Fitters and warehouse crews who hold air tools and boxes for hours tire in the shoulders and lower back. They need a full-body load-carrying exoskeleton: a worn frame that leads the weight in both hands past the body to the floor while the wearer walks, squats and reaches. With a load carried in front, elbows bent, the arm muscles should be able to rest. If a load slips from an outstretched hand, the arm must not fly up.

It is worn over work clothes and the wearer's own boots, 80 mm wide at the heel, in dusty, unheated workshops. A shift lasts 8 hours, with no stop for charging. Tools and hooks bolt on with two M6 screws 70 mm apart. The right hand also takes the shop's air line: hose 18 mm outside, G1/4 male end, with a G1/4 outlet for the tool.

| Need | Target or limit |
|---|---|
| Load | 5 kg (50 N) in each hand |
| Proof load under one foot | 430 N |
| Help at the shoulder, arm level, 5 kg in hand | at least a third of the moment |
| Lift at an outstretched hand after a dropped load | at most 30 N |
| Free movement | arm raised forward 160°, elbow 120°, hip 90°, knee 100° |
| Wearers | 1,700 to 1,800 mm tall |
| Mass | aim 12 kg, limit 16 kg |
| Stands out behind the back | at most 180 mm |
| Air; pull on the hose | 6 bar; 150 N in any direction |
| Volume | 100 a year |
| Works cost | at most €8,000 each; tooling under €10,000 in all |

---

**What the arms ask for**

I start at the hand. On a wearer of 1,750 mm the grip is about 0.63 m from the shoulder, so 50 N makes 31 N m with the arm level. The frame's arm and the wearer's own add roughly 15, so each shoulder needs about 47 N m. Held by motors for eight hours, that means four geared drives and a battery inside 16 kg and €8,000. A gas spring of about 120 g holds without current, so the frame has no motors.

The obvious next step is to balance the whole 47 N m. But if the load then slips, its 31 N m lifts the empty hand with 31/0.63 = 49 N, and the limit is 30. So the springs only assist. An 800 N gas spring on a crank throw of 24 mm gives 19 N m at its rated force, nearer 22 when half pressed in. A screw reduces the throw to 3 mm for lighter work. The elbow has 400 N on 15 mm, or 6 N m.

Carrying needs something else. At shoulder flexion and elbow an M6 thumb screw enters the stop slot, and the joint's stop dowel lies on its tip. In front of the body, 50 N at 0.35 m is 17 N m; on the elbow's 20 mm radius that is about 875 N on the screw. It is a one-way rest, so the wearer can always raise his arm. A clamp would hold as well, but would trap him.

**A shoulder that turns where the wearer's does**

All three shoulder axes meet in his joint. If they missed it by 50 mm, raising the arm through a right angle could drag the cuff up to 50 × √2 = 71 mm along his skin. Two arches carry the axes round the shoulder. They are 10 mm 5052 plate, laser-cut and bent; 7075 would crack at the side arch's 15 mm inner radius. The side arch stands 50 mm outside the joint centre, to leave room for the muscle.

Abduction and rotation each run on two sealed 15 mm ball bearings, about 31 mm apart. The load twists the rear pair with 50 N × 0.75 m = 37 N m, or 1.2 kN a bearing, against a static rating of about 2.2 kN. Both joints are also friction brakes. Disc springs press a drum and the arch on two linings with 1,130 N: 1,130 × 0.3 × (23 + 27) mm = 17 N m. One turn back on the knob frees the joint. A 650 N gas spring on a 20 mm crank adds up to 13 N m to abduction. It lies flat across the back of the yoke, because of the 180 mm limit.

Flexion and elbow run on needle bearings, which fit a link 18 mm thick. The link is milled from 6061. At the hand, the grip is a bar of 8 × 5 mm. Bare, it would want a glove, so a rubber tube, halved lengthwise, is glued round it and makes it 24 mm thick.

**Down the back and past the hip**

With both arms out, the hands are 0.76 m ahead of the spine: 100 N × 0.76 m = 76 N m, and I size the spine for 82. A 6061 box of 45 × 20 × 2 mm has a section modulus of about 1,180 mm³ where two screw holes cross it, so it sees about 70 MPa. A solid bar would be stiffer, but would give away mass.

At the hip this moment must not end in the wearer's back. For work at one place a 6 mm plunger locks each upright hip: 41 N m on 28 mm is 1,460 N, or 52 MPa in shear. Locked in, the wearer can't step out of a stumble, so the pin must give way to his step, in a way still to be worked out. It must not yield to the loads, whose whole 82 N m can rest on one pin when he stands on one leg. For walking it is drawn. A 600 N strut at each hip then helps him to straighten from a bend, on a lever of up to 35 mm.

The legs run outside his own, 233 mm from the middle, so that the ankle fork clears an 80 mm boot by 30 mm. The price is a sideways moment. With 430 N under the middle of the foot, 83 mm inside the leg, hip and knee see 36 N m. Two bearings about 11 mm apart would carry 3.3 kN each, too much for thin ball bearings of 15 mm bore. Steel-backed PTFE bushes see about 24 MPa on average and some 50 at their outer ends, run dry and have no grease to gather dust. At the hip's inward stop, 10° in, the middle of the foot stands 104 mm inside the hip's abduction pin: 430 N × 0.104 m = 45 N m on a 17 mm radius is 2.6 kN. An 8 mm dowel in double shear takes it at 26 MPa. A spring behind each hip bears the lifted leg's own weight, 131 N × 29 mm = 3.8 N m.

A locking knee would carry a bent leg, but it needs a release that never fails in mid-stride. I set the knee 26 mm behind the line from hip to ankle instead. The load then presses it straight against its stop with 430 × 0.026 = 11 N m. The knee's gas spring slides idle for the first 70°, so a stride doesn't work against it. In a squat it gives 200 N × 70 mm = 14 N m, falling to 10 at the stop.

**A hundred a year, with one mould**

The tooling budget rules out injection moulds for the covers, so these are printed in PA12. Only the rubber toe pad has a mould. Thigh plates, hip cheeks, foot plates and hand frames are laser-cut. Shanks, thigh bars, pelvis and yoke arms are milled from 7075, and the bearing cartridges turned. The studs and sliders that carry gas springs are 42CrMo4. Straps and foam are cut flat. Bearings, gas springs, plungers, buckles, grip tubes and screws are bought.

The only line is the air hose. It hangs free from an acetal fitting that swivels in an aluminium ring on the right hand stem; a circlip takes the pull. At the end of the hose's ferrule, 130 mm below the ring, 150 N makes 19.5 N m, which two M5 screws lead into the stem.

**Putting it together and setting it**

Pelvis, spine, lumbar plate and belt are joined first. On each side the hip follows, then the leg as one unit, then the yoke arm, the arches and the arm. The arm's springs go on once its cranks are keyed, held 3 mm short in a fitting clamp at the joint's top stop, and the covers after them; for service they come off in reverse. Shoulder straps and cushions finish it.

The spine shifts 40 mm either way, thighs 40, shanks 15, and shoulder and hip width 20 a side.

**Check against the brief**

- Load of 5 kg a hand: to be tested in the carrying pose, where rests and brakes bear it on paper: up to 1,050 N on an M6 rest screw, and up to 12 of the brakes' 17 N m. With the arms stretched out the frame only assists, and the brief asks for a third of the moment there. With a straight arm 60° out to the side, the load makes 27 N m and the arms 15 × sin 60° = 13, against 30 from brake and spring, or three quarters. There the wearer holds the rest.
- Foot proof load of 430 N: to be tested. The piece to watch is the ankle's roll stop: 36 N m on 11 mm is 3.3 kN, if the rubber pad there and the wearer's own ankle take none of it. A single 4 mm dowel would also bend: 3.3 kN × 3.9 mm / 6.3 mm³ is some 2,000 MPa, which may snap it. So two dowels share the load, one at the joint's rear and one at its front. Each sees 1.65 kN, or 130 MPa in shear and some 1,000 in bending, which steel of 60 HRC bears. That holds only if both meet their slots at once; a few hundredths of a millimetre out, one takes nearly all. Before release they must be made thicker, or their slots finished as a pair.
- Shoulder help: met, 19 to 22 of 47 N m, or at least 40%.
- Lift after a drop: to be tested; (22 − 15)/0.63 = 11 N by calculation.
- Movement: met, with stops at 178°, 135°, 100° and 120°.
- Wearers: met by the settings for the legs, where 50 mm of height changes thigh and shank by some 12 mm each. Their holes, 20 and 15 mm apart, come within 10 mm of that, and no cuff ties the leg there. But the upper arm is fixed at 280 mm and is 8 mm out at either end of the range. Unless a trial shows that the cuffs take this up, the link needs a second length.
- Mass: the aim is missed, the limit met. Trunk 2.8, two arms and legs 10.7 and hose parts 0.3 make about 13.8 kg, to be weighed. Will the buyer take 1.8 kg over the aim?
- Behind the back: met, about 150 mm at the rear brake knobs.
- Tool bolts and air line: the connections are met; 6 bar and the 150 N pull are to be tested.
- Shift without charging: met.
- Dust and cold: ball bearings are sealed and bushes run dry, but the needle bearings have only thrust washers against dust. Those must prove enough in a trial, or seals be added. At 0 °C the gas springs lose some 7%, which leaves the shoulder 18 N m, or 38%.
- Cost: not costed, neither the €8,000 each nor the €10,000 of tooling; quotes are needed for both. No motors, printed covers and laser-cut plates serve it, and so does having one small mould.

Three weaknesses remain, and the first two miss the brief, which wants the load led past the body in walking and squatting too. Walking upright with the hips free, the wearer's trunk takes the loads' forward moment, 100 N × 0.30 m = 30 N m when he carries in front. The hip struts must press from upright on; their new layout has to be worked out, and may tire the stride. A bent knee is only assisted; a 400 N spring must double the squat's 14 N m, if he can still get down unloaded, which a trial must show. And at full inward roll the ankle fork just reaches the boot, so the roll stop must come sooner than at 15°.

**Hips, knees and ankles still to settle**

The model that follows has neither a hip pin that gives way, nor struts that press from upright on, nor the stronger knee springs. All three hold up its release, as do the ankle roll stop's dowels and its 15°.

design.py (build123d, millimetres) builds the pieces and their assembly, and ends with product, the parts list, where each made piece names the folder of its shop programs. Its other words: bodies: what moves as one, the first standing still; joins: how the copies of a body hold; joints: a tree, each at 0 in the pose drawn; lifted: off the floor for this move; stops: copies that meet at the end of a range; loops: pins that close a linkage; springs: their two ends; cables: drawn only; order: each copy with the way it comes from, and how far; show: about six seconds of the product at work; stands: false if it is held, hung or bolted down; mounted: what a wall, door or bench holds; bends: pressed aside as the other moves; yearly: how many are made in a year; spec: the ratings, loads, sizes and flows of such a product; drives: what moves each axis; tools: tool points with their payload; balances: it walks, flies, swims or balances; tolerances: datums, sizes and fits that matter, by piece. Part 1 of 4:

FILE: design.py
import functools
import math
from bisect import bisect
from collections import defaultdict, namedtuple
from contextlib import contextmanager
from itertools import accumulate

from build123d import *

# Unpowered full-body exoskeleton. It faces +x; +y is the wearer's left. Sizes are those of the left side.

# ---------------------------------------------------------------- skeleton
SHOULDER_CENTRE = (-55, 207, 1403)  # the three shoulder axes meet here, in the wearer's joint
ARM_SPREAD, ARM_SWING, ELBOW_BEND = 31, 4, 6
TOP_LEAN, TOP_SPLAY = 21, 12  # the rotation axis leans back and outward from the line of the arm
REAR_RISE, REAR_SEAT, TOP_SEAT = 14, 122, 103  # the abduction axis rises to the rear; from the centre to each cartridge
UPPER_ARM = 280
HIP_HEIGHT, HIP_PIVOT, LEG_PLANE, ANKLE_PLANE = 948, 88, 233, 234  # the ankle stands in line with the leg, so that it clears the boot at full roll
PELVIS_X, SWIVEL_X, HIP_X = -192, -48, 8
KNEE = (-46, 410)  # from the hip: forward, down
ANKLE = (6, 418)  # from the knee: forward, down
ROLL_DROP = 96  # ankle axis to roll axis
FOOT_MIDDLE = 150

# Ranges, from the hanging arm and the straight leg. Abduction ends where the top can comes down on the wearer's shoulder strap;
# from there rotation and flexion take the arm on, out to the side and up past level
SHOULDER_ABDUCTION, SHOULDER_ROTATION, SHOULDER_FLEXION, ELBOW_FLEXION = (-15, 60), (-45, 81), (-36, 178), (0, 135)
HIP_ABDUCTION, HIP_ROTATION, HIP_FLEXION, KNEE_FLEXION = (-10, 30), (-20, 20), (-20, 100), (0, 120)
ANKLE_ROTATION, ANKLE_FLEXION, ANKLE_ROLL = (-15, 15), (-35, 20), (-15, 15)

# ---------------------------------------------------------------- standard sizes
PITCH = {3: 0.5, 4: 0.7, 5: 0.8, 6: 1, 8: 1.25, 10: 1, 12: 1.5, 13.16: 1.337}  # 13.16: G1/4
CLEARANCE = {3: 3.4, 4: 4.5, 5: 5.5, 6: 6.6, 8: 9}
TAPPING_PILOT = 2.3  # for a 2.9 screw in PA12
SUNK_HEAD = 2.24  # ISO 10642, times the thread
BEARING_BORE, BEARING_OD, BEARING_W, BEARING_RING, BEARING_LIP, LIP_T = 15, 28, 7, 19.2, 30.3, 1.5  # F6902, flanged and sealed
SEAT_D, LIP_ROOM, LIP_SUNK = BEARING_OD - 0.02, 32, 0.3  # N7; the recess for a flange, so much deeper than it
HUB_T = 18  # of hip and knee
HUB_R = 27
FLANGE_T, BUSH_WALL = 1, 1  # of the steel-backed bushes
KEY_W, KEY_L, KEY_SHAFT, KEY_HUB = 5, 9, 3, 2.3  # DIN 6885 on a 17 mm shaft, cut 1 shorter than its hub
CLIPS = {6: (5, 11, 0.7), 8: (6, 12, 0.7), 10: (8, 16, 1), 12: (9, 18.5, 1.1)}  # DIN 6799 by shaft: groove, outside, thickness
LEAD = 0.4  # lead-in of bores and shafts
PRESS, RUN = 0.03, 0.03  # a pressed shaft or dowel is so much over its hole, a running one under
FITTED = 0.2  # a hole is so much over a screw that carries shear
SLOT_PLAY = 0.4  # a stop slot is so much wider than its dowel
END_GAP, LEG_END_GAP = 1.5, 0.5  # an axle ends so far inside the stack that its screw clamps: plate may come 8% thin, and each bearing 0.12 narrow
WEBBING, TAPE, FOAM = 3, 2, 25  # webbing and its padding as one even layer, bare hook-and-loop strap, fabric-faced EVA sheet
WALL = 1.6  # printed covers

X, Y, Z = Vector(1, 0, 0), Vector(0, 1, 0), Vector(0, 0, 1)


def frame(origin, z_dir, x_dir=None):
    return Location(Plane(origin=origin, x_dir=x_dir, z_dir=z_dir))


def polar(radius, angle):
    return radius * math.cos(math.radians(angle)), radius * math.sin(math.radians(angle))


def middle(span):
    return (span[0] + span[1]) / 2


def half(span):
    return (span[1] - span[0]) / 2


# Limb frames: x forward, y down the limb, z outward. Trunk frames: x to the left, y up, z forward.
SHOULDER = frame(SHOULDER_CENTRE, (0, *polar(1, ARM_SPREAD)), X)
REAR_WAY, TOP_WAY = (-X).rotate(Axis.Y, REAR_RISE), Z.rotate(Axis.Y, -TOP_LEAN).rotate(Axis.X, ARM_SPREAD - TOP_SPLAY)
ARCH_SIDE = REAR_WAY.cross(TOP_WAY).normalized()
ARCH = frame(SHOULDER_CENTRE, ARCH_SIDE, -REAR_WAY)  # the plane of the abduction and rotation axes
REAR = frame(REAR_WAY * REAR_SEAT + SHOULDER_CENTRE, REAR_WAY, Y)
TOP = frame(TOP_WAY * TOP_SEAT + SHOULDER_CENTRE, TOP_WAY, TOP_WAY.cross(ARCH_SIDE))
YOKE = REAR * Pos(-SHOULDER_CENTRE[1], 0)  # the middle of the yoke's front face: x to the left, y down, z to the rear
UPPER = SHOULDER * Rot(0, 0, -ARM_SWING)
FORE = UPPER * Pos(0, UPPER_ARM) * Rot(0, 0, -ELBOW_BEND)
THIGH = frame((HIP_X, LEG_PLANE, HIP_HEIGHT), Y, X)
SHANK = THIGH * Pos(*KNEE)
FOOT = SHANK * Pos(*ANKLE, ANKLE_PLANE - LEG_PLANE)
PELVIS = frame((PELVIS_X, 0, HIP_HEIGHT), X, Y)
HIP_LINK = Pos(PELVIS_X, HIP_PIVOT, HIP_HEIGHT)

# ---------------------------------------------------------------- holes
# kind: drill, flat (flat floor), ream, seat (bored), lead (the far mouth of either), tap, sink (for a countersunk screw); mouth: the countersink's diameter
Bore = namedtuple("Bore", "kind d at way depth through mouth")


def holes(kind, d, points, depth, way=-Z, through=True, lead=None):
    """Holes that enter at the points. A screw's clearance hole is given by its thread, as kind "clear" or "sink"."""
    mouth = SUNK_HEAD * d if kind == "sink" else d + 2 * LEAD if (kind in ("ream", "seat", "lead") if lead is None else lead) else 0
    size = CLEARANCE[d] if kind in ("clear", "sink") else d
    return [Bore("drill" if kind == "clear" else kind, size, Vector(p), Vector(way), depth, through, mouth) for p in points]


def level(points, z):
    return [(x, y, z) for x, y in points]


def bores_at(place, bores):
    """Holes given in a frame of their own."""
    return [b._replace(at=(place * Pos(b.at)).position, way=(place * Pos(b.way)).position - place.position) for b in bores]


def core(d):
    """The tap drill."""
    return round(d - PITCH[d] + 0.001, 1)


def core_depth(bore):
    return bore.depth + 3 * PITCH[bore.d]


def drill(bores):
    """Cuts the holes into the piece that is being built."""
    tools = []
    for b in bores:
        r, cone = b.d / 2, math.tan(math.radians(31))
        rim = [(0, 0), (b.mouth / 2, 0), (r, b.mouth / 2 - r)] if b.mouth else [(0, 0), (r, 0)]
        if b.through or b.kind in ("flat", "seat"):
            floor = [(r, b.depth), (0, b.depth)]
        elif b.kind == "tap":
            floor = [(r, b.depth), (core(b.d) / 2, b.depth), (core(b.d) / 2, core_depth(b)), (0, core_depth(b) + core(b.d) / 2 * cone)]
        else:
            floor = [(r, b.depth), (0, b.depth + r * cone)]
        side = Face(Wire.make_polygon([(u, 0, v) for u, v in rim + floor]))
        tools.append(Solid.revolve(side, 360, Axis.Z).moved(frame(b.at, b.way)))
    for tool in tools:
        add(tool, mode=Mode.SUBTRACT)


def reamed_through(d, points, thickness):
    """Through a plate that is centred on z = 0, with a lead-in at each face."""
    return holes("ream", d, level(points, thickness / 2), thickness) + holes("lead", d, level(points, -thickness / 2), 1, Z)


def bush_seats(pin, centres, length, way=-Z):
    """Reamed through a hub, with a chamfer at each end that clears the bend of a flange."""
    d = pin + 2 * BUSH_WALL
    ends = [[Vector(c) + way * (s * length / 2) for c in centres] for s in (1, -1)]
    return [b._replace(mouth=d + 2 * BUSH_WALL) for b in holes("lead", d, ends[0], 2, -way) + holes("ream", d, ends[1], length, way)]


# ---------------------------------------------------------------- outlines
def face_of(edges, z=0):
    face = Face(Wire(edges))
    return (face if face.normal_at().Z > 0 else -face).moved(Pos(0, 0, z))


def outline(corners, z=0):
    """A polygon whose corners (x, y, radius) are rounded."""
    points, ends, arcs = [Vector(*c[:2]) for c in corners], [], []
    for k, p in enumerate(points):
        r = corners[k][2] if len(corners[k]) > 2 else 0
        a, b = (points[k - 1] - p).normalized(), (points[(k + 1) % len(points)] - p).normalized()
        angle = math.radians(a.get_angle(b)) / 2
        ends.append((p + a * (r / math.tan(angle)), p + b * (r / math.tan(angle))))
        arcs.append([Edge.make_three_point_arc(ends[-1][0], p + (a + b).normalized() * (r / math.sin(angle) - r), ends[-1][1])] if r else [])
    edges = []
    for k, (start, _) in enumerate(ends):
        run = (start - ends[k - 1][1]).dot((points[k] - points[k - 1]).normalized())
        assert run > -1e-6, f"no room for the radius at {corners[k]}"
        edges += ([Edge.make_line(ends[k - 1][1], start)] if run > 1e-6 else []) + arcs[k]
    return face_of(edges, z)


def laced(wheels, z=0):
    """The outline of a belt laid anticlockwise round circles (x, y, radius); it passes inside those of negative radius."""
    runs = []
    for (x0, y0, r0), (x1, y1, r1) in zip(wheels, wheels[1:] + wheels[:1]):
        out = math.degrees(math.atan2(y1 - y0, x1 - x0) - math.acos((r0 - r1) / math.hypot(x1 - x0, y1 - y0)))
        runs.append((Vector(x0, y0) + polar(r0, out), Vector(x1, y1) + polar(r1, out), out))
    edges = []
    for k, (x, y, r) in enumerate(wheels):
        sweep = (runs[k][2] - runs[k - 1][2]) % 360 - 360 * (r < 0)
        edges += [Edge.make_three_point_arc(runs[k - 1][1], Vector(x, y) + polar(r, runs[k - 1][2] + sweep / 2), runs[k][0])] if r else []
        edges.append(Edge.make_line(*runs[k][:2]))
    return face_of(edges, z)


def neck(hub, width, radius, y=0, way=1):
    """For laced: the fillets, right and left, between a hub at (0, y) and a bar that leaves it along y."""
    x = width / 2 + radius
    along = way * (math.sqrt((hub + radius) ** 2 - x**2) + 0.5)
    return (x, y + along, -radius), (-x, y + along, -radius)


def both_halves(corners):
    """Corners on the side of +x, and their mirror images."""
    return corners + [(-c[0], *c[1:]) for c in reversed(corners) if c[0]]


def stop_slot(radius, start, end, dowel, centre=(0, 0), z=0):
    """The arc slot whose ends a dowel meets at those angles."""
    w, short = (dowel + SLOT_PLAY) / 2, math.degrees(SLOT_PLAY / 2 / radius)
    a, b = min(start, end) + short, max(start, end) - short
    at = lambda r, angle: Vector(*centre) + polar(r, angle)
    return face_of([Edge.make_three_point_arc(at(radius + w, a), at(radius + w, (a + b) / 2), at(radius + w, b)),
                    Edge.make_three_point_arc(at(radius + w, b), at(radius, b) + polar(w, b + 90), at(radius - w, b)),
                    Edge.make_three_point_arc(at(radius - w, b), at(radius - w, (a + b) / 2), at(radius - w, a)),
                    Edge.make_three_point_arc(at(radius - w, a), at(radius, a) + polar(w, a - 90), at(radius + w, a))], z)


def oblong(x0, y0, x1, y1, radius=0, z=0):
    return outline([(x0, y0, radius), (x1, y0, radius), (x1, y1, radius), (x0, y1, radius)], z)


def blended(faces, radius):
    """The faces as one, with their inside corners rounded for the cutter."""
    with BuildSketch(mode=Mode.PRIVATE) as shape:
        add(faces)
        offset(amount=radius)
        offset(amount=-radius)
    return face_of(shape.edges())


def rims(builder):
    """The edges round the lowest and the highest face."""
    levels = builder.edges().group_by(Axis.Z)
    return levels[0] + levels[-1]


def turned(profile):
    """A piece turned about z from corners (radius, z) or (radius, z, fillet)."""
    with BuildPart() as part:
        revolve(Plane.XZ * outline(profile), Axis.Z)
    return part.part


# ---------------------------------------------------------------- bent strips
# A strip is (start, heading, steps) along its middle; a step is a straight length or a bend (angle, radius).
def strip_through(corners):
    points = [Vector(*c[:2]) for c in corners]
    ways = [math.degrees(math.atan2((b - a).Y, (b - a).X)) for a, b in zip(points, points[1:])]
    bends = [((b - a + 180) % 360 - 180, c[2]) for a, b, c in zip(ways, ways[1:], corners[1:])]
    backs = [0, *(r * math.tan(math.radians(abs(angle)) / 2) for angle, r in bends), 0]
    flats = [(b - a).length - u - v for a, b, u, v in zip(points, points[1:], backs, backs[1:])]
    assert min(flats) > 0, flats
    return corners[0], ways[0], [step for pair in zip(flats, bends) for step in pair] + flats[-1:]


def on_strip(strip, along):
    """The point so far from its start, and its heading there."""
    at, way = Vector(*strip[0]), strip[1]
    for step in strip[2]:
        if isinstance(step, tuple):
            radius = math.copysign(step[1], step[0])
            run = min(along, math.radians(step[0]) * radius)
            centre, way = at + polar(radius, way + 90), way + math.degrees(run / radius)
            at = centre + polar(radius, way - 90)
        else:
            run = min(along, step)
            at = at + polar(run, way)
        along -= run
    return at, way


def strip_section(strip, thickness):
    at, way, sides = Vector(*strip[0]), strip[1], ([], [])
    for step in strip[2]:
        if isinstance(step, tuple):
            angle, radius = step[0], math.copysign(step[1], step[0])
            centre = at + polar(radius, way + 90)
            for edges, off in zip(sides, (thickness / 2, -thickness / 2)):
                edges.append(Edge.make_three_point_arc(*(centre + polar(radius + off, way - 90 + angle * f) for f in (0, 0.5, 1))))
            way += angle
            at = centre + polar(radius, way - 90)
        else:
            for edges, off in zip(sides, (thickness / 2, -thickness / 2)):
                edges.append(Edge.make_line(at + polar(off, way - 90), at + polar(off, way - 90) + polar(step, way)))
            at = at + polar(step, way)
    return face_of([*sides[0], Edge.make_line(sides[0][-1] @ 1, sides[1][-1] @ 1), *reversed(sides[1]), Edge.make_line(sides[1][0] @ 0, sides[0][0] @ 0)])


# ---------------------------------------------------------------- sculpted bodies
def cross_section(x, y0, y1, z0, z1, n, mid, side):
    """The outline across X at x: y0 to y1 wide at height mid, z0 to z1 high. n: 2 an ellipse, 3 full, 6 nearly square."""
    y, reach, edges = (y0 + y1) / 2, (y1 - y0) / 2, []
    for high in (z1 - mid, z0 - mid):
        turns = [k * math.pi / 400 for k in range(401)]
        rise = [abs(math.sin(t)) ** (2 / n) if 0 < k < 400 else 0 for k, t in enumerate(turns)]
        fine = [Vector(x, y + reach * math.copysign(abs(math.cos(t)) ** (2 / n), math.cos(t)), mid + high * r) for t, r in zip(turns, rise)]
        run = [0, *accumulate((b - a).length for a, b in zip(fine, fine[1:]))]
        spots = [(bisect(run, s := run[-1] * k / 12) - 1, s) for k in range(1, 12)]
        points = [fine[0], *(fine[i] + (fine[i + 1] - fine[i]) * ((s - run[i]) / (run[i + 1] - run[i])) for i, s in spots), fine[-1]]
        ways = [Vector(0, 0, way * high).normalized() * (run[-1] / 12) for way in (1, -1)]
        edges.append(Edge.make_spline(points, ways, parameters=list(range(13)), scale=False))
    return Wire([edges[0], Edge.make_line((x, y0, mid), (x, y1, mid))] if side else edges)


def barrel(row, depth):
    """Rows that close an end as if its section were turned about z."""
    x, y0, y1, z0, z1, n, mid = row
    y, out = (y0 + y1) / 2, []
    for f in (0.12, 0.2, 0.3, 0.4, 0.5, 0.6, 0.7, 0.8, 0.87, 0.93, 0.97, 0.99, 1):
        fz = (1 - (1 - f * f) ** (n / 2)) ** (1 / n)
        out.append((x + depth * (1 - math.sqrt(1 - f * f)), y + (y0 - y) * f, y + (y1 - y) * f, mid + (z0 - mid) * fz, mid + (z1 - mid) * fz, n - 0.9 * (1 - f**4), mid))
    return out


def even(rows):
    """Rows at even steps, on curves that pass through the given ones and never overshoot them."""
    steps = [math.hypot(b[0] - a[0], max(abs(v - u) for u, v in zip(a[1:5], b[1:5]))) for a, b in zip(rows, rows[1:])]
    rates = [[(v - u) / h for u, v in zip(a, b)] for a, b, h in zip(rows, rows[1:], steps)]
    slopes = [rates[0], *([2 * p * q / (p + q) if p * q > 0 else 0 for p, q in zip(a, b)] for a, b in zip(rates, rates[1:])), rates[-1]]
    out, count = [], 30
    for i in range(count):
        s, k = i * sum(steps) / (count - 1), 0
        while k < len(steps) - 1 and s > steps[k]:
            s, k = s - steps[k], k + 1
        t, h = s / steps[k], steps[k]
        out.append([(1 + 2 * t) * (1 - t) ** 2 * a + t * (1 - t) ** 2 * h * p + t * t * (3 - 2 * t) * b + t * t * (t - 1) * h * q for a, b, p, q in zip(rows[k], rows[k + 1], slopes[k], slopes[k + 1])])
    return out


@functools.cache
def skin(rows, wall=0.0, nose=0, side=False):
    """A smooth body down a limb through rows (down, front, back, inner, outer, n, widest at). nose: the radius that closes its top.
    With wall: the room inside, which runs past the open ends. side: only what lies outside the widest line."""
    rows = [(r[0], -r[1], -r[2], *r[3:]) for r in rows]
    if wall:
        slope = lambda k, i: (rows[min(k + 1, len(rows) - 1)][i] - rows[max(k - 1, 0)][i]) / (rows[min(k + 1, len(rows) - 1)][0] - rows[max(k - 1, 0)][0])
        rows = [(r[0], *(r[i] + wall * math.hypot(1, slope(k, i)) * (1 if i % 2 else -1) for i in range(1, 5)), r[5], r[6] - side) for k, r in enumerate(rows)]
        rows = [(rows[0][0] + (wall if nose else -1), *rows[0][1:]), *rows[1:-1], (rows[-1][0] + 1, *rows[-1][1:])]
    rows = barrel(rows[0], nose - wall) + rows[1:] if nose else rows
    down = Plane(origin=(0, 0, 0), x_dir=Y, z_dir=Z)
    return Solid.make_loft([down * cross_section(*r, side) for r in even(rows)])


# ================================================================ trunk
PELVIS_T, PELVIS_TOP, PELVIS_ARCH, PELVIS_HALF = 28, 207, 92, 42
PELVIS_BOSS, PELVIS_LEG, PELVIS_RELIEF = 25, 22, 13
ABDUCTION_PIN, ABDUCTION_STOP, ABDUCTION_STOP_R = 12, 8, 17
SPINE_W, SPINE_T, SPINE_WALL, SPINE_R, SPINE_PLAY = 45, 20, 2, 3, 0.4  # a box section for 82 N m, with both loads at arm's length
SPINE_ENDS = (1050, 1457)
SPINE_SETTING, SPINE_STOP, SPINE_STOP_AT, SPINE_DOWEL = 40, 6, (15, 150), 24  # a dowel in a groove of the pelvis ends the setting, up and down
SPINE_HOLE, SPINE_PITCH, SPINE_FIRST, SPINE_COUNT = 6.1, 20, 1067, 16
CHANNEL_FLOOR = PELVIS_T / 2 - SPINE_T - SPINE_PLAY
PLUNGER_AT, PLUNGER_WALL, PLUNGER_WASHER = SPINE_FIRST + SPINE_SETTING - HIP_HEIGHT, CHANNEL_FLOOR + PELVIS_T / 2, (18, 12.2, 12.6)
LUMBAR_SCREWS = [(s * 32, y) for s in (1, -1) for y in (112, 154, 196)]
# Behind each hip a spring pulls the fork up with 4 N m, which bears the lifted leg's own weight
LIFT_SPRING_TOP, LIFT_SPRING_ARM, LIFT_SPRING_BACK, POST_D, POST_GROOVE, POST_IN = 82, 31, 32, 5, 3.4, 9
PELVIS_HOLES = (bush_seats(ABDUCTION_PIN, [(s * HIP_PIVOT, 0) for s in (1, -1)], PELVIS_T)
                + holes("tap", 4, level(LUMBAR_SCREWS, PELVIS_T / 2), 10, through=False)
                + holes("tap", POST_D, [(s * HIP_PIVOT, LIFT_SPRING_TOP, -PELVIS_T / 2) for s in (1, -1)], POST_IN + 1.5, Z, False)
                + holes("tap", 12, [(0, PLUNGER_AT, CHANNEL_FLOOR)], PLUNGER_WALL))


def make_pelvis():
    with BuildPart() as pelvis:
        out, inside = HIP_PIVOT + PELVIS_LEG / 2, HIP_PIVOT - PELVIS_LEG / 2
        with BuildSketch() as shape:
            add(outline(both_halves([(inside, PELVIS_ARCH, 16), (inside, 0), (out, 0), (out, 102, 26), (PELVIS_HALF, 134, 20), (PELVIS_HALF, PELVIS_TOP, 8)])))
            with Locations((HIP_PIVOT, 0), (-HIP_PIVOT, 0)):
                Circle(PELVIS_BOSS)
            fillet(shape.vertices().filter_by_position(Axis.Y, 15, PELVIS_BOSS), 6.5)
        extrude(amount=PELVIS_T / 2, both=True)
        extrude(oblong(-SPINE_W / 2 - SPINE_PLAY, 80, SPINE_W / 2 + SPINE_PLAY, 220, z=CHANNEL_FLOOR), PELVIS_T, mode=Mode.SUBTRACT)  # the spine slides here
        for s in (1, -1):
            extrude(stop_slot(ABDUCTION_STOP_R, *(90 - s * (90 - a) for a in HIP_ABDUCTION), ABDUCTION_STOP, (s * HIP_PIVOT, 0)), PELVIS_T, both=True, mode=Mode.SUBTRACT)
            leg = [(inside + 3, 28, 6.5), (out - 3, 28, 6.5), (out - 3, LIFT_SPRING_TOP - 5, 6.5), (inside + 3, LIFT_SPRING_TOP - 5, 6.5)]
            haunch = [(out + 5, PELVIS_ARCH + 3, 6.5), (39, 132, 6.5), (39, PELVIS_ARCH + 3, 6.5)]
            for pocket in (leg, haunch):
                extrude(outline([(s * x, y, r) for x, y, r in pocket], -PELVIS_T / 2), 23, mode=Mode.SUBTRACT)  # pockets in the back
            extrude(stop_slot(ABDUCTION_STOP_R, 270 - s * 120, 270 + s * 5, ABDUCTION_STOP, (s * HIP_PIVOT, 0), -PELVIS_T / 2), 20, mode=Mode.SUBTRACT)
            rail = [(SPINE_W / 2 + 4, PELVIS_TOP + 8, 0), (SPINE_W / 2 + 4, 138, 6.5), (PELVIS_HALF + 20, 138, 0), (PELVIS_HALF + 20, PELVIS_TOP + 8, 0)]
            extrude(outline([(s * x, y, r) for x, y, r in rail], -PELVIS_T / 2), PELVIS_RELIEF, mode=Mode.SUBTRACT)
        (x, y), w = SPINE_STOP_AT, (SPINE_STOP + SLOT_PLAY) / 2
        extrude(oblong(x - w, y - SPINE_SETTING - w, x + w, y + SPINE_SETTING + w, w, CHANNEL_FLOOR), SPINE_T - SPINE_DOWEL, mode=Mode.SUBTRACT)
        drill(PELVIS_HOLES)
    return pelvis.part


# Lumbar plate, seen from above: x forward from the pelvis's face, y to the left
LUMBAR_T, LUMBAR_H, LUMBAR_Z, LUMBAR_FLAT, WING_ANGLE, WING_R, WING_L, LUMBAR_CORNER = 4, 116, 1100, 44, 25, 8, 46, 10
LUMBAR = Pos(PELVIS_X + PELVIS_T / 2, 0, LUMBAR_Z)
WING = Pos(LUMBAR_T / 2 + WING_R, LUMBAR_FLAT) * Rot(0, 0, -WING_ANGLE) * Pos(-WING_R - LUMBAR_T / 2, 0)  # on the wing's back, y along it
BELT_H, BELT_Z, BELT_SCREW_AT = 75, 1078, 32
STRAP_SCREWS, STRAP_PLATE = 24, (36, 16, 2)
WING_SCREWS = [(WING * Pos(0, BELT_SCREW_AT, BELT_Z - LUMBAR_Z + s * STRAP_SCREWS / 2)).position for s in (1, -1)]
WING_WAY = Vector(*polar(1, -WING_ANGLE))
LUMBAR_HOLES = (holes("sink", 4, [(LUMBAR_T, x, y + HIP_HEIGHT - LUMBAR_Z) for x, y in LUMBAR_SCREWS], LUMBAR_T, -X)
                + [b for s in (1, -1) for b in holes("tap", 4, [(p.X, s * p.Y, p.Z) for p in WING_SCREWS], LUMBAR_T, (WING_WAY.X, s * WING_WAY.Y, 0))])


LUMBAR_STRIP = (LUMBAR_T / 2, 0), 90, [LUMBAR_FLAT, (-WING_ANGLE, WING_R), WING_L]  # one half
LUMBAR_WINDOW = (-15, -46, 15, 26, 6)  # narrower than the spine, whose edges bear beside it


def make_lumbar_plate():
    with BuildPart() as plate:
        extrude(strip_section(LUMBAR_STRIP, LUMBAR_T), LUMBAR_H / 2, both=True)
        fillet(plate.edges().filter_by(GeomType.LINE).filter_by(lambda e: abs(e.length - LUMBAR_T) < 0.01 and e.center().Y > LUMBAR_FLAT + WING_L / 2), LUMBAR_CORNER)
        mirror(about=Plane.XZ)
        extrude(Plane.YZ * oblong(*LUMBAR_WINDOW), LUMBAR_T, mode=Mode.SUBTRACT)
        drill(LUMBAR_HOLES)
    return plate.part


HEAD_Z = 1430
SPINE = frame((PELVIS_X + PELVIS_T / 2 - SPINE_T / 2, 0, HEAD_Z), X, Y)
HEAD_SCREWS, NECK_AT = [(s * 13, y) for s in (1, -1) for y in (-1, 18)], (0, 17)
SPINE_PIN = (SPINE_STOP_AT[0], SPINE_STOP_AT[1] + HIP_HEIGHT - HEAD_Z)
SPINE_HOLES = (holes("drill", SPINE_HOLE, [(0, SPINE_FIRST + k * SPINE_PITCH - HEAD_Z, SPINE_T / 2) for k in range(SPINE_COUNT)], SPINE_T)
               + holes("clear", 5, level(HEAD_SCREWS + [NECK_AT], SPINE_T / 2), SPINE_T) + holes("ream", SPINE_STOP - PRESS, level([SPINE_PIN], SPINE_T / 2), SPINE_T))


def make_spine():
    with BuildPart() as spine:
        with BuildSketch(Plane.XZ.offset(HEAD_Z - SPINE_ENDS[0])):
            RectangleRounded(SPINE_W, SPINE_T, SPINE_R)
            RectangleRounded(SPINE_W - 2 * SPINE_WALL, SPINE_T - 2 * SPINE_WALL, SPINE_R - SPINE_WALL, mode=Mode.SUBTRACT)
        extrude(amount=SPINE_ENDS[0] - SPINE_ENDS[1])
        drill(SPINE_HOLES)
    return spine.part


FILLER_T = SPINE_T - 2 * SPINE_WALL - 0.1
FILLER_HOLES = holes("clear", 5, level(HEAD_SCREWS + [NECK_AT], FILLER_T), FILLER_T)


def make_spine_filler():
    # Keeps the screws of the head from crushing the box section
    with BuildPart() as filler:
        extrude(outline(both_halves([(7, 11, 6.5), (7, -7, 4), (19, -7, 4), (19, 24, 4)])), FILLER_T)
        drill(FILLER_HOLES)
    return filler.part


YOKE_T, YOKE_H, YOKE_R, YOKE_END = 12, 44, 31, 65  # its inner end
YOKE_BOLTS, HEAD_ROW = (75, 95), (55, 75, 95, 115)  # the row sets the shoulders' width
HEAD_T, HEAD_H, HEAD_HALF, HEAD_BLOCK, HEAD_BACK = 13, 32, 124, 36, 38
WING_BACK, SPINE_SEAT = YOKE_T + HEAD_T, YOKE.inverse() * SPINE * Pos(0, 0, -SPINE_T / 2)
HEAD_HOLES = holes("drill", 8 + FITTED, [(s * x, 0, WING_BACK) for s in (1, -1) for x in HEAD_ROW], HEAD_T)
HEAD_THREADS = bores_at(SPINE_SEAT, holes("tap", 5, level(HEAD_SCREWS + [NECK_AT], 0), 17))


def head_blank():
    with BuildPart() as head:
        extrude(outline(both_halves([(HEAD_ROW[0], -HEAD_H / 2, 60), (HEAD_HALF, -10, 9), (HEAD_HALF, 10, 9), (HEAD_ROW[0], HEAD_H / 2, 60)]), YOKE_T), HEAD_T)
        extrude(oblong(-HEAD_BLOCK, -HEAD_H / 2, HEAD_BLOCK, HEAD_H / 2, 4, WING_BACK), HEAD_BACK - WING_BACK)
    return head.part


def make_spine_head():
    """Its wings lean with the yoke; the upright spine lies in a slanted channel."""
    with BuildPart() as head:
        add(head_blank())
        extrude(oblong(-SPINE_W / 2 - FITTED, -HEAD_H, SPINE_W / 2 + FITTED, HEAD_H).moved(SPINE_SEAT), SPINE_T, mode=Mode.SUBTRACT)
        drill(HEAD_HOLES + HEAD_THREADS)
    return head.part


SADDLE_T, SADDLE_HALF, BAIL_R, NECK_R, NECK_L = 8, 42, 43, 26, 18


def make_saddle():
    """Lies on the spine's face; the frame hangs on its stand by the bail."""
    with BuildPart() as saddle:
        with BuildSketch():
            with Locations(NECK_AT):
                Circle(BAIL_R)
            add(oblong(-SADDLE_HALF, -36, SADDLE_HALF, 0, 9))
        extrude(amount=SADDLE_T)
        fillet(saddle.faces().sort_by(Axis.Z)[-1].edges(), 3)
        extrude(stop_slot(31, 35, 145, 6, NECK_AT), SADDLE_T, mode=Mode.SUBTRACT)
        for s in (1, -1):
            extrude(oblong(s * (SPINE_W / 2 + 0.3), -34, s * (SADDLE_HALF - 4), -2, 3), -6)  # cheeks beside the spine
        drill(holes("flat", 11, level(HEAD_SCREWS, 0), 3.5, Z, False) + holes("clear", 5, level([NECK_AT], 0), SADDLE_T, Z))
        with Locations((*NECK_AT, SADDLE_T)):
            Cylinder(NECK_R + 0.3, 2, mode=Mode.SUBTRACT)  # seat of the neck cap
    return saddle.part


NECK_FLOOR = 6


def make_neck_cap():
    return turned([(2.75, 0), (7.5, 0), (7.5, NECK_L - WALL), (NECK_R - WALL - 3, NECK_L - WALL), (NECK_R - WALL, NECK_L - WALL - 3), (NECK_R - WALL, 0), (NECK_R, 0), (NECK_R, NECK_L, 6), (5, NECK_L), (5, NECK_FLOOR), (2.75, NECK_FLOOR)])


# ================================================================ shoulder
# The cartridge under each cap: z runs from its flange's seat into the cap
RING_R, RING_T, SLEEVE_D, SLEEVE_L = 29, 4, 34, 34
SLEEVE_END = SLEEVE_L - LIP_T  # a bearing's flange lies on it
ARM_STOP, ARM_STOP_R = 8, 23
RING_SCREWS = [polar(22.5, a) for a in (94, 125, -125, -94)]
CARTRIDGE_HOLES = holes("sink", 4, level(RING_SCREWS, -RING_T), RING_T, Z)
CARTRIDGE_OUTSIDE = [(RING_R - LEAD, -RING_T), (RING_R, LEAD - RING_T), (RING_R, 0), (SLEEVE_D / 2 - 0.05, 0), (SLEEVE_D / 2 - 0.05, SLEEVE_END - 0.8), (SLEEVE_D / 2 - 0.85, SLEEVE_END)]
LIP_FLOOR = LIP_T + LIP_SUNK - RING_T
CARTRIDGE_INSIDE = [(LIP_ROOM / 2, -RING_T), (LIP_ROOM / 2, LIP_FLOOR), (SEAT_D / 2 + LEAD, LIP_FLOOR), (SEAT_D / 2, LIP_FLOOR + LEAD),
                    (SEAT_D / 2, SLEEVE_END - LEAD), (SEAT_D / 2 + LEAD, SLEEVE_END)]
ARCH_T = 10
REAR_IN_ARCH, TOP_IN_ARCH, TOP_IN_ARM = ARCH.inverse() * REAR, ARCH.inverse() * TOP, SHOULDER.inverse() * TOP
TOP_STOP_AT, REAR_STOP_AT = middle(SHOULDER_ROTATION), middle(SHOULDER_ABDUCTION) - ARM_SPREAD

# Each of the four cans is a friction brake. Its drum sits on the hexagon of the axle, which is free to slide in its bearings.
# The knob's screw draws drum and arch together through three disc springs, and so squeezes a lining on each side of the fixed hub.
# As drawn they press with 1130 N and hold 17 N m either way (0.3 on radii of 23 and 27); one turn back frees the joint.
# With 5 kg in the hand, rotation needs 11 N m at most, and abduction, beside its gas spring, 12 as drawn
LINING_T, LINING_BORE = 2, 35
MOVING_FACE = -RING_T - LINING_T  # of the arch that turns under a cartridge
DRUM_CEILING, DRUM_WEB, AXLE_HEX, HEX_PLAY = SLEEVE_L + 4.5, 7, 13, 0.1
DRUM_TOP = DRUM_CEILING + DRUM_WEB
DISC_SPRING, DISC_FITTED, DISC_COUNT = (20, 8.2, 1), 1.2, 3  # DIN 2093, 1.55 high when free
BRAKE_SCREW, BRAKE_HEAD, BRAKE_WASHER, BRAKE_SPACER = 8, (13, 5.3), (16, 8.4, 1.6), (13, 8.4, 30)  # ISO 4017, ISO 7089
BRAKE_WASHER_AT = DRUM_TOP + DISC_COUNT * DISC_FITTED
# The rear drum is also the crank of a gas spring that lies behind the yoke: 3 N m with the arm hanging, 11 as drawn, 13 at most,
# which floats the frame's arm and the wearer's own. The drum has a pin seat for each side of the body
ABDUCTION_THROW, ABDUCTION_LEAD, DRUM_PIN_AT = 20, 10, 30
DRUM_TURN = 180 - ARM_SPREAD - ABDUCTION_LEAD + DRUM_PIN_AT

# Rests: at flexion and elbow a screw enters the stop slot from its low end, and the stop dowel lies on its flat tip.
# The frame then bears all of the load's moment, 24 N m or 1050 N, and the wearer is always free to raise the joint.
# Backed out to REST_OFF, the screw leaves the whole range open
REST_D, REST_L, REST_KNOB, REST_OFF, REST_CORNER = 6, 30, (16, 7), 19, 3
# square: the joint's angle at which the screw is a tangent; at: where the dowel is then; sense: the way it goes as the joint rises;
# hub, circle: the radii of the hub and of the dowel's way
Rest = namedtuple("Rest", "square at sense hub circle dowel")


def rest_axis(rest, z=0):
    """From the dowel's circle toward the screw's knob."""
    return frame((*polar(rest.circle, rest.at), z), polar(1, rest.at - 90 * rest.sense), polar(1, rest.at))


def rest_tip(rest, angle):
    """Where the tip stands on that axis when the joint rests at the angle."""
    return rest.dowel / 2 - rest.circle * math.sin(math.radians(angle - rest.square))


def rest_boss(rest, axis):
    """For laced: the one square corner of the hub, which holds the screw."""
    corner = (axis * Pos(rest.hub - REST_CORNER - rest.circle, 0, rest.hub - REST_CORNER)).position
    return corner.X, corner.Y, REST_CORNER


def rest_thread(rest, axis):
    return bores_at(axis, holes("tap", REST_D, [(0, 0, rest.hub)], rest.hub - REST_D / 2))


def make_cartridge():
    with BuildPart() as cartridge:
        revolve(Plane.XZ * outline(CARTRIDGE_OUTSIDE + CARTRIDGE_INSIDE[::-1]), Axis.Z)
        extrude(stop_slot(ARM_STOP_R, -half(SHOULDER_ROTATION), half(SHOULDER_ROTATION), ARM_STOP), -RING_T, mode=Mode.SUBTRACT)
        drill(CARTRIDGE_HOLES)
    return cartridge.part


# The axle is pressed into its arch, and two dowels through its head carry the torque; their holes are reamed through both pieces at once
AXLE_SEAT, AXLE_HEAD, AXLE_DOWEL, AXLE_DOWELS = 16, (32, 3), (4, 8), [(12, 0), (-12, 0)]
AXLE_AT = MOVING_FACE - ARCH_T
AXLE_L, HEX_FROM = DRUM_TOP - 0.5 - AXLE_AT, DRUM_CEILING - 1.2 - AXLE_AT
# A circlip over the far bearing keeps the arm on, however far the knob is undone. Its end play leaves the brake free to close
AXLE_GROOVE, AXLE_SLOT, AXLE_CLIP_T, AXLE_END_PLAY = 14.3, 1.1, 1, 0.8  # DIN 471, 15 x 1
AXLE_GROOVE_AT = SLEEVE_L + AXLE_END_PLAY - AXLE_AT
JOURNAL_R = (BEARING_BORE - 0.01) / 2  # g6
PIVOT_AXLE_OUTSIDE = [(AXLE_HEAD[0] / 2 - 0.8, -AXLE_HEAD[1]), (AXLE_HEAD[0] / 2, 0.8 - AXLE_HEAD[1]), (AXLE_HEAD[0] / 2, 0), ((AXLE_SEAT + PRESS) / 2, 0), ((AXLE_SEAT + PRESS) / 2, ARCH_T - 1.8),
                      (JOURNAL_R, ARCH_T - 1), (JOURNAL_R, AXLE_L - LEAD), (JOURNAL_R - LEAD, AXLE_L)]
PIVOT_AXLE_HOLES = holes("tap", BRAKE_SCREW, [(0, 0, AXLE_L)], 20) + holes("drill", 10, [(0, 0, -AXLE_HEAD[1])], AXLE_L + AXLE_HEAD[1] - 20, Z, False)
AXLE_DOWEL_HOLES = holes("ream", AXLE_DOWEL[0] - PRESS, level(AXLE_DOWELS, -AXLE_HEAD[1]), AXLE_HEAD[1], Z)


def hexagon(across, z=0):
    return outline([polar(across / math.sqrt(3), a) for a in range(0, 360, 60)], z)


def disc(centre, radius, z=0):
    return face_of([Edge.make_circle(radius, Plane((*centre, 0)))], z)


def shaft(outside, bores=()):
    with BuildPart() as part:
        revolve(Plane.XZ * outline([(0, outside[0][1]), *outside, (0, outside[-1][1])]), Axis.Z)
        drill(bores)
    return part.part


def make_pivot_axle():
    with BuildPart() as axle:
        add(shaft(PIVOT_AXLE_OUTSIDE, PIVOT_AXLE_HOLES + AXLE_DOWEL_HOLES))
        extrude(disc((0, 0), BEARING_BORE, HEX_FROM).cut(hexagon(AXLE_HEX, HEX_FROM)), AXLE_L, mode=Mode.SUBTRACT)
        revolve(Plane.XZ * oblong(AXLE_GROOVE / 2, AXLE_GROOVE_AT, BEARING_BORE, AXLE_GROOVE_AT + AXLE_SLOT), Axis.Z, mode=Mode.SUBTRACT)
    return axle.part


def sleeve(outside, bore, length):
    with BuildPart() as part:
        with BuildSketch():
            Circle(outside / 2)
            Circle(bore / 2, mode=Mode.SUBTRACT)
        extrude(amount=length)
    return part.part


def make_plunger_washer():
    return sleeve(*PLUNGER_WASHER)


def make_brake_spacer():
    return sleeve(*BRAKE_SPACER)


LINING_HOLES = holes("drill", ARM_STOP + FITTED, [(ARM_STOP_R, 0, LINING_T)], LINING_T)  # for the stop dowel


def make_brake_lining():
    with BuildPart() as lining:
        add(sleeve(2 * RING_R, LINING_BORE, LINING_T))
        drill(LINING_HOLES)
    return lining.part


PAD_SCREWS_AT = 121
YOKE_INWARD = lambda y: y - SHOULDER_CENTRE[1]
YOKE_HOLES = (holes("seat", SLEEVE_D, [(0, 0, 0)], YOKE_T, Z) + holes("tap", 4, level(RING_SCREWS, 0), YOKE_T, Z)
              + holes("tap", 8, [(YOKE_INWARD(y), 0, 0) for y in YOKE_BOLTS], YOKE_T, Z) + holes("tap", 4, [(YOKE_INWARD(PAD_SCREWS_AT), s * STRAP_SCREWS / 2, 0) for s in (1, -1)], YOKE_T, Z))
YOKE_ROUND, YOKE_SLOT_DEPTH = 2, 5


def make_yoke_arm():
    end = YOKE_INWARD(YOKE_END)
    with BuildPart() as arm:
        with BuildSketch() as shape:
            Circle(YOKE_R)
            add(outline([(0, -YOKE_H / 2), (0, YOKE_H / 2), (end + 66, YOKE_H / 2, 80), (end, 11, 8), (end, -11, 8), (end + 66, -YOKE_H / 2, 80)]))
            fillet(shape.vertices().filter_by_position(Axis.X, -YOKE_R, -10), 30)
        extrude(amount=YOKE_T)
        fillet(rims(arm), YOKE_ROUND)
        extrude(oblong(YOKE_INWARD(PAD_SCREWS_AT) + 7, -17, -YOKE_R - 2, 17, 6.5, YOKE_T), -9, mode=Mode.SUBTRACT)
        extrude(stop_slot(ARM_STOP_R, -half(SHOULDER_ABDUCTION), half(SHOULDER_ABDUCTION), ARM_STOP), YOKE_SLOT_DEPTH, mode=Mode.SUBTRACT)
        drill(YOKE_HOLES)
    return arm.part


def axle_holes(turn, stop_at):
    """In an arch: for the axle, its two dowels and the stop dowel."""
    return (holes("ream", AXLE_SEAT, [(0, 0, AXLE_AT)], ARCH_T, Z) + holes("ream", ARM_STOP - PRESS, [(*polar(ARM_STOP_R, stop_at), MOVING_FACE)], ARCH_T)
            + bores_at(Rot(0, 0, turn), holes("ream", AXLE_DOWEL[0] - PRESS, level(AXLE_DOWELS, AXLE_AT), ARCH_T, Z)))


# Rear arch: it rises from the rear can, bows outward, and sweeps over to the top can
REAR_ARCH_X, REAR_ARCH_BEND, REAR_ARCH_BAND = -REAR_SEAT - MOVING_FACE + ARCH_T / 2, 30, (14, 46)  # the band's edges, outward from the plane of the two axes
REAR_ARCH_END, REAR_ARCH_TOP = frame((REAR_ARCH_X, 0), -X, -Z), TOP_IN_ARCH * Pos(0, 0, ARCH_T / 2) * Rot(0, 0, -90)
REAR_ARCH_UP = TOP_IN_ARCH.position.normalized()
REAR_ARCH_KNEE = (TOP_SEAT + ARCH_T / 2 - REAR_ARCH_X * REAR_ARCH_UP.X) / REAR_ARCH_UP.Y
REAR_ARCH_STRIP = strip_through([(REAR_ARCH_X, 0), (REAR_ARCH_X, REAR_ARCH_KNEE, REAR_ARCH_BEND), tuple(REAR_ARCH_TOP.position)[:2]])
ARCH_PILOT = SLEEVE_D + 0.3
REAR_ARCH_HOLES = bores_at(REAR_IN_ARCH, axle_holes(DRUM_TURN, REAR_STOP_AT)) + bores_at(TOP_IN_ARCH, holes("tap", 4, level(RING_SCREWS, ARCH_T), ARCH_T))


def rear_arch_ends():
    """Each is a hub at the origin, from which the band swings out and runs up y to the bend."""
    (near, far), sweep, throat, ends = REAR_ARCH_BAND, 24, 9, []
    for length, s in zip(REAR_ARCH_STRIP[2][::2], (-1, 1)):
        wheels = [(0, 0, RING_R), (far - sweep, length - 4, sweep), (far, length, 0), (near, length, 0), (near - throat, length - 0.5, -throat)]
        ends.append(laced([(s * x, y, r) for x, y, r in wheels][::s]))
    return ends


def make_rear_arch():
    _, way, (low, bend, _) = REAR_ARCH_STRIP
    with BuildPart() as arch:
        extrude(strip_section(((REAR_ARCH_X, -low), way, [bend]), ARCH_T).moved(Pos(0, 0, middle(REAR_ARCH_BAND))), half(REAR_ARCH_BAND), both=True)
        for end, at in zip(rear_arch_ends(), (REAR_ARCH_END, REAR_ARCH_TOP)):
            extrude(end.moved(at), ARCH_T / 2, both=True)
        drill(REAR_ARCH_HOLES + bores_at(TOP_IN_ARCH, holes("drill", ARCH_PILOT, [(0, 0, ARCH_T)], ARCH_T)))
    return arch.part


def other_hand(part):
    with BuildPart() as right:
        mirror(part, about=Plane.XZ)
    return right.part


def make_right_rear_arch():
    return other_hand(make_rear_arch())


# Shoulder flexion and elbow: two needle bearings HK2010 on one inner ring. Their rims stand out of the link and centre two thrust washers
NEEDLE_BORE, NEEDLE_OD, NEEDLE_W, NEEDLE_SEAT = 20, 26, 10, 25.97  # R7
CRANK_D, RACE_L, THRUST_OD, THRUST_T, THRUST_PLAY = 17, 20.5, 33, 1, 0.1

# Across the arm, outward from the shoulder's centre
KEYED_HUB = 50  # inner face of the side arch and of the forearm link: room for the wearer's deltoid
HUB_FACE = KEYED_HUB + ARCH_T
CRANK_AT, CRANK_T = HUB_FACE + RACE_L, 11
LINK_IN, LINK_OUT = HUB_FACE + THRUST_T + THRUST_PLAY, CRANK_AT - THRUST_T - THRUST_PLAY
STUD_SEAT = CRANK_AT + 8.5
KEYWAY_TO = CRANK_D / 2 + KEY_HUB
ARM_HUB, ELBOW_HUB = 30, 26  # at each joint the two links meet as equal round hubs, which leave no nip
ELBOW_DOWEL, ELBOW_STOP_R = 6, 20
SHOULDER_LAG, ELBOW_LEAD = 7, 30  # the cranks' dead centres, ahead of the hanging arm and behind the straight one

# Side arch: from under the top cap to the flexion axis. Its own frame: x outward, y up its side
SIDE_ARCH_IN_ARM = frame((0, 0, 0), Z.cross(TOP_IN_ARM.position), Z)
SIDE_ARCH_W, ARCH_BEND, SIDE_ARCH_X, SIDE_ARCH_TOP = 42, 20, KEYED_HUB + ARCH_T / 2, TOP_SEAT + MOVING_FACE - ARCH_T / 2
SIDE_ARCH_LEAN = math.degrees(math.atan(TOP_IN_ARM.position.X / TOP_IN_ARM.position.Y))
SIDE_ARCH_UP = Vector(*polar(1, Z.get_angle(TOP_IN_ARM.position)))  # the rotation axis
SIDE_ARCH_KNEE = (SIDE_ARCH_TOP - SIDE_ARCH_X * SIDE_ARCH_UP.X) / SIDE_ARCH_UP.Y
SIDE_ARCH_STRIP = strip_through([(SIDE_ARCH_X, 0), (SIDE_ARCH_X, SIDE_ARCH_KNEE, ARCH_BEND), tuple(SIDE_ARCH_UP * SIDE_ARCH_TOP)[:2]])
FLEXION_STOP = Pos(*polar(ARM_STOP_R, -90 - middle(SHOULDER_FLEXION)))
SIDE_ARCH_HOLES = bores_at(SIDE_ARCH_IN_ARM.inverse(), bores_at(TOP_IN_ARM, axle_holes(0, TOP_STOP_AT)) + holes("ream", CRANK_D, [(0, 0, HUB_FACE)], ARCH_T)
                           + holes("ream", ARM_STOP - PRESS, [FLEXION_STOP.position + Z * HUB_FACE], ARCH_T))


def keyways(z):
    return oblong(-KEYWAY_TO, -KEY_W / 2, KEYWAY_TO, KEY_W / 2, z=z)


def arch_end(radius, width, length):
    """The flat end of an arch: a hub at the origin, whose tail runs up y to the bend. A long tail has a waist."""
    if length < 2 * radius:
        return laced([(0, 0, radius), (width / 2, length, 0), (-width / 2, length, 0)])
    right, left = neck(radius, width - 8, 40)
    return laced([(0, 0, radius), right, (width / 2, length, 0), (-width / 2, length, 0), left])


def side_arch_ends():
    return [arch_end(hub, SIDE_ARCH_W, length) for hub, length in zip((ARM_HUB, RING_R), SIDE_ARCH_STRIP[2][::2])]


def make_side_arch():
    start, way, (low, bend, high) = SIDE_ARCH_STRIP
    with BuildPart() as arch:
        extrude(strip_section(((start[0], low), way, [bend]), ARCH_T), SIDE_ARCH_W / 2, both=True)
        side, top = side_arch_ends()
        extrude(side.moved(frame(start, X, -Z)), ARCH_T / 2, both=True)
        extrude(top.moved(frame(SIDE_ARCH_UP * SIDE_ARCH_TOP, SIDE_ARCH_UP, Z)), ARCH_T / 2, both=True)
        drill(SIDE_ARCH_HOLES)
        extrude(keyways(KEYED_HUB).moved(SIDE_ARCH_IN_ARM.inverse() * Rot(0, 0, -SHOULDER_LAG)), ARCH_T, mode=Mode.SUBTRACT)
    return arch.part


def make_right_side_arch():
    return other_hand(make_side_arch())


# A stud is a steel sleeve with a spigot, which an M5 screw draws down on its collar. It carries the eye of a gas spring
STUD_D, STUD_EYE, STUD_SPIGOT, STUD_COLLAR, STUD_SCREW, EYE_PLAY = 8, 5, 1.5, (14, 5), 5, 0.3

STUD_R, STUD_TOP = (STUD_D - RUN) / 2, STUD_COLLAR[1] + STUD_EYE + EYE_PLAY
STUD_MIDDLE = (STUD_COLLAR[1] + STUD_TOP) / 2


def stud_outside(collar):
    """collar: its corners, from the seat up."""
    top = collar[-1][1] + STUD_EYE + EYE_PLAY
    return [(STUD_R - LEAD, -STUD_SPIGOT), (STUD_R, LEAD - STUD_SPIGOT), (STUD_R, 0), *collar, (STUD_R, collar[-1][1]), (STUD_R, top - 0.2), (STUD_R - 0.2, top)]


STUD_OUTSIDE = stud_outside([(STUD_COLLAR[0] / 2, z) for z in (0, STUD_COLLAR[1])])


def stud(outside):
    top = outside[-1][1]
    return shaft(outside, holes("drill", STUD_SCREW + FITTED, [(0, 0, top)], top + STUD_SPIGOT))


def make_spring_stud():
    return stud(STUD_OUTSIDE)


def spigot_seats(points, way=-Z):
    return holes("flat", STUD_D + 0.1, points, STUD_SPIGOT + 0.2, way)


def stud_seats(points, depth=10, through=False):
    return holes("tap", STUD_SCREW, points, depth, through=through) + spigot_seats(points)


# The pillar is one of the yoke arm's two bolts, and carries the far end of the abduction spring
PILLAR_H, PILLAR_THREAD, PILLAR_FLATS = DRUM_TOP - WING_BACK, HEAD_T + YOKE_T - 1, (13, 8)
PILLAR_OUTSIDE = [(3.2, -PILLAR_THREAD), (4, 0.8 - PILLAR_THREAD), (4, 0), (11, 0), (11, 2), (7.5, PILLAR_H - 10), (7.5, PILLAR_H)]
PILLAR_HOLES = stud_seats([(0, 0, PILLAR_H)])


def make_spring_pillar():
    across, along = PILLAR_FLATS
    with BuildPart() as pillar:
        add(shaft(PILLAR_OUTSIDE, PILLAR_HOLES))
        for s in (1, -1):
            extrude(oblong(-across, s * across / 2, across, s * across, z=PILLAR_H), -along, mode=Mode.SUBTRACT)
    return pillar.part


KNOB_AT, KNOB_R, KNOB_H, KNOB_FLUTES = 52, 21, 14, 12
TOP_RIM, REAR_RIM, CAN_R, CAP_FLOOR = ARCH_T + LINING_T, YOKE_T + LINING_T, 30, 3
TOP_CAP_OUTSIDE = [(RING_R, TOP_RIM), (RING_R, 20), (28.5, 27), (25, 34), (24, KNOB_AT - 2.5), (23, KNOB_AT - 1.5)]
TOP_CAP_INSIDE = [(26.5, TOP_RIM), (26.5, 26), (23, 33), (23, DRUM_CEILING)]
TOP_CAP_WELL = [(22, KNOB_AT - 1.5), (22, DRUM_TOP)]  # for the disc springs
TOP_CAP_HOLES = holes("drill", 10, [(*polar(16, a), DRUM_TOP) for a in range(30, 360, 60)], DRUM_WEB)
DRUM_OUTSIDE, DRUM_INSIDE = [(CAN_R - LEAD, REAR_RIM), (CAN_R, REAR_RIM + LEAD), (CAN_R, DRUM_TOP)], [(27, REAR_RIM), (27, DRUM_CEILING)]
CAP_SCREWS = [polar(23, s * 120) for s in (1, -1)]
DRUM_HOLES = (stud_seats([(*polar(ABDUCTION_THROW, s * DRUM_PIN_AT), DRUM_TOP) for s in (1, -1)], DRUM_WEB, True) + holes("tap", 3, level(CAP_SCREWS, DRUM_TOP), DRUM_WEB)
              + holes("drill", 14, [(*polar(19, a), DRUM_TOP) for a in (82, 156, -156, -82)], DRUM_WEB))


def brake_drum(outside, inside, bores=()):
    with BuildPart() as drum:
        revolve(Plane.XZ * outline([*outside, (0, DRUM_TOP), (0, DRUM_CEILING), *inside[::-1]]), Axis.Z)
        extrude(hexagon(AXLE_HEX + HEX_PLAY, DRUM_CEILING), DRUM_WEB, mode=Mode.SUBTRACT)
        drill(bores)
    return drum.part


def make_top_cap():
    return brake_drum(TOP_CAP_OUTSIDE + TOP_CAP_WELL, TOP_CAP_INSIDE, TOP_CAP_HOLES)


def make_rear_drum():
    return brake_drum(DRUM_OUTSIDE, DRUM_INSIDE, DRUM_HOLES)


REAR_CAP_L, CAP_MOUTH = KNOB_AT + BRAKE_SPACER[2] - DRUM_TOP - 1.5, 52


def wedge(toward, half_angle, z=0):
    return outline([(0, 0), polar(80, toward - half_angle), polar(80, toward + half_angle)], z)


def make_rear_cap():
    """Covers the crank pin, on two screws that sit deep in wells. The spring's rod leaves by its mouth, toward the spine."""
    with BuildPart() as room:
        revolve(Plane.XZ * outline([(0, 0), (CAN_R - WALL, 0), (CAN_R - WALL, REAR_CAP_L - WALL - 4), (CAN_R - WALL - 4, REAR_CAP_L - WALL), (0, REAR_CAP_L - WALL)]), Axis.Z)
        with Locations(*CAP_SCREWS):
            Cylinder(5.5, 2 * REAR_CAP_L, mode=Mode.SUBTRACT)
    with BuildPart() as cover:
        revolve(Plane.XZ * outline([(10, 0), (CAN_R, 0), (CAN_R, REAR_CAP_L, 7), (10, REAR_CAP_L)]), Axis.Z)
        add(room.part, mode=Mode.SUBTRACT)
        extrude(wedge(0, CAP_MOUTH), STUD_MIDDLE + 6, mode=Mode.SUBTRACT)
        drill(holes("clear", 3, level(CAP_SCREWS, 0), CAP_FLOOR, Z) + holes("flat", 6.6, level(CAP_SCREWS, CAP_FLOOR), REAR_CAP_L, Z))
    return cover.part


def make_brake_knob():
    """The last step of each can. It is bonded over the head of the brake's screw."""
    with BuildPart() as knob:
        revolve(Plane.XZ * outline([(0, 0), (11, 0), (9, KNOB_H - 3), (KNOB_R - 5, KNOB_H - 3), (KNOB_R - 3, 0), (KNOB_R, 0), (KNOB_R - 0.8, KNOB_H - 3.5), (KNOB_R - 2, KNOB_H - 1), (KNOB_R - 4.5, KNOB_H), (0, KNOB_H)]), Axis.Z)
        extrude(hexagon(BRAKE_HEAD[0] + 2 * HEX_PLAY), BRAKE_WASHER_AT + BRAKE_WASHER[2] + BRAKE_HEAD[1] - KNOB_AT, mode=Mode.SUBTRACT)
        with PolarLocations(KNOB_R + 2.6, KNOB_FLUTES):
            Cylinder(4, 2 * KNOB_H, mode=Mode.SUBTRACT)  # for the fingers
    return knob.part


# ================================================================ arm
# Gas springs with eyes. pin: what an eye's hole takes; end: from an eye's centre to its shoulder
GasSize = namedtuple("GasSize", "rod tube pin eye_d eye_t end")
GasSpring = namedtuple("GasSpring", "length stroke tube_l newtons size")
LEG_GAS, ARM_GAS = GasSize(6, 15, 6, 12, 6, 16), GasSize(8, 18, STUD_D, 14, STUD_EYE, 11)
SHOULDER_SPRING, ELBOW_SPRING = GasSpring(180, 56, 98, 800, ARM_GAS), GasSpring(129, 36, 68, 400, ARM_GAS._replace(rod=6, tube=15))
ABDUCTION_SPRING, HIP_SPRING = GasSpring(130, 25, 80, 650, ARM_GAS), GasSpring(159, 48, 87, 600, ARM_GAS)
KNEE_SPRING = GasSpring(265, 100, 130, 200, LEG_GAS)
EYE_T, EYE_PIN, EYE_BOSS = LEG_GAS.eye_t, LEG_GAS.pin, 9
# The arm springs assist, and the rests carry. A screw sets each throw: 3 to 22 N m at the shoulder, 1 to 7 at the elbow, drawn at the most.
# That floats the frame's arm, the wearer's own and a light tool; with 5 kg at full reach it takes half of the shoulder's moment.
# A hand that lets go is lifted with under 20 N beyond the arm's own weight, and the springs' damping keeps the joints under 200 degrees a second
SHOULDER_THROW, ELBOW_THROW, LEAST_THROW = 24, 15, 3
# The hanging arm is just behind dead centre, so its spring parks it on the flexion rest. The elbow's crank leads, so that it helps a straight arm too.
# No gas spring is a stop: each stays 3 short of its free length and 5 clear of its shortest, and goes on and off held in a fitting clamp
SHOULDER_ANCHOR, ELBOW_ANCHOR = (0, 153), (0, 169)  # the two springs lie end to end along the link
SPRING_PLANE = STUD_SEAT + STUD_MIDDLE
PIN_HEAD, PIN_PLAY, CLIP_TIP = 2.5, 0.2, 1.5


def grooved_end(d, z):
    """The end of a pin, with the groove for a DIN 6799 clip that starts at z."""
    groove, _, t = CLIPS[d]
    r, back = (d - RUN) / 2, z + t + 0.1
    return [(r, z), (groove / 2, z), (groove / 2, back), (r, back), (r, back + CLIP_TIP - LEAD), (r - LEAD, back + CLIP_TIP)]


# The crank pin stands on a slider in a T-slot. Its screw lies in the slot, with its head between two walls. Heights are from the crank's underside
SLIDER_L, SLIDER_NECK, SLIDER_FOOT, SLIDER_FOOT_T, SLIDER_CORNER, SLIDE_PLAY = 14, 10, 15.6, 2.9, 2.5, 0.1
SLIDE_FLOOR, SLIDER_TOP = 4, STUD_SEAT + STUD_COLLAR[1] - CRANK_AT
SLIDE_START, UNDERCUT_W, UNDERCUT_BACK, UNDERCUT_R = LEAST_THROW - SLIDER_L / 2, 16, 1.2, 5
THROW_SCREW, THROW_SCREW_AT, THROW_SEAT, THROW_CHANNEL, HEAD_POCKET = 5, 7.6, -9, 5.3, (5.1, 12.5, 3.2)  # the pocket: along, across, floor
SLIDER_STOP, SLIDER_DOWEL, NOTCH_FLOOR, NOTCH_R = 3, 8, 4.5, 2.2  # the stop dowel meets the floor of a notch in the slider's end
SLIDER_CLIP = SLIDER_TOP + ARM_GAS.eye_t + EYE_PLAY
SLIDER_PIN = [(STUD_R, SLIDER_TOP), *grooved_end(ARM_GAS.pin, SLIDER_CLIP)]
SLIDER_HOLES = holes("tap", THROW_SCREW, [(-SLIDER_L / 2, 0, THROW_SCREW_AT)], SLIDER_L, X)


def make_spring_slider():
    with BuildPart() as slider:
        for width, height in ((SLIDER_FOOT, SLIDER_FOOT_T), (SLIDER_NECK, SLIDER_TOP - SLIDE_FLOOR)):
            with BuildSketch(Plane.XY.offset(SLIDE_FLOOR)):
                RectangleRounded(SLIDER_L, width, SLIDER_CORNER)
            extrude(amount=height)
        extrude(oblong(NOTCH_FLOOR, -NOTCH_R, SLIDER_L, NOTCH_R, NOTCH_R), SLIDER_TOP, mode=Mode.SUBTRACT)
        add(shaft(SLIDER_PIN))
        drill(SLIDER_HOLES)
    return slider.part
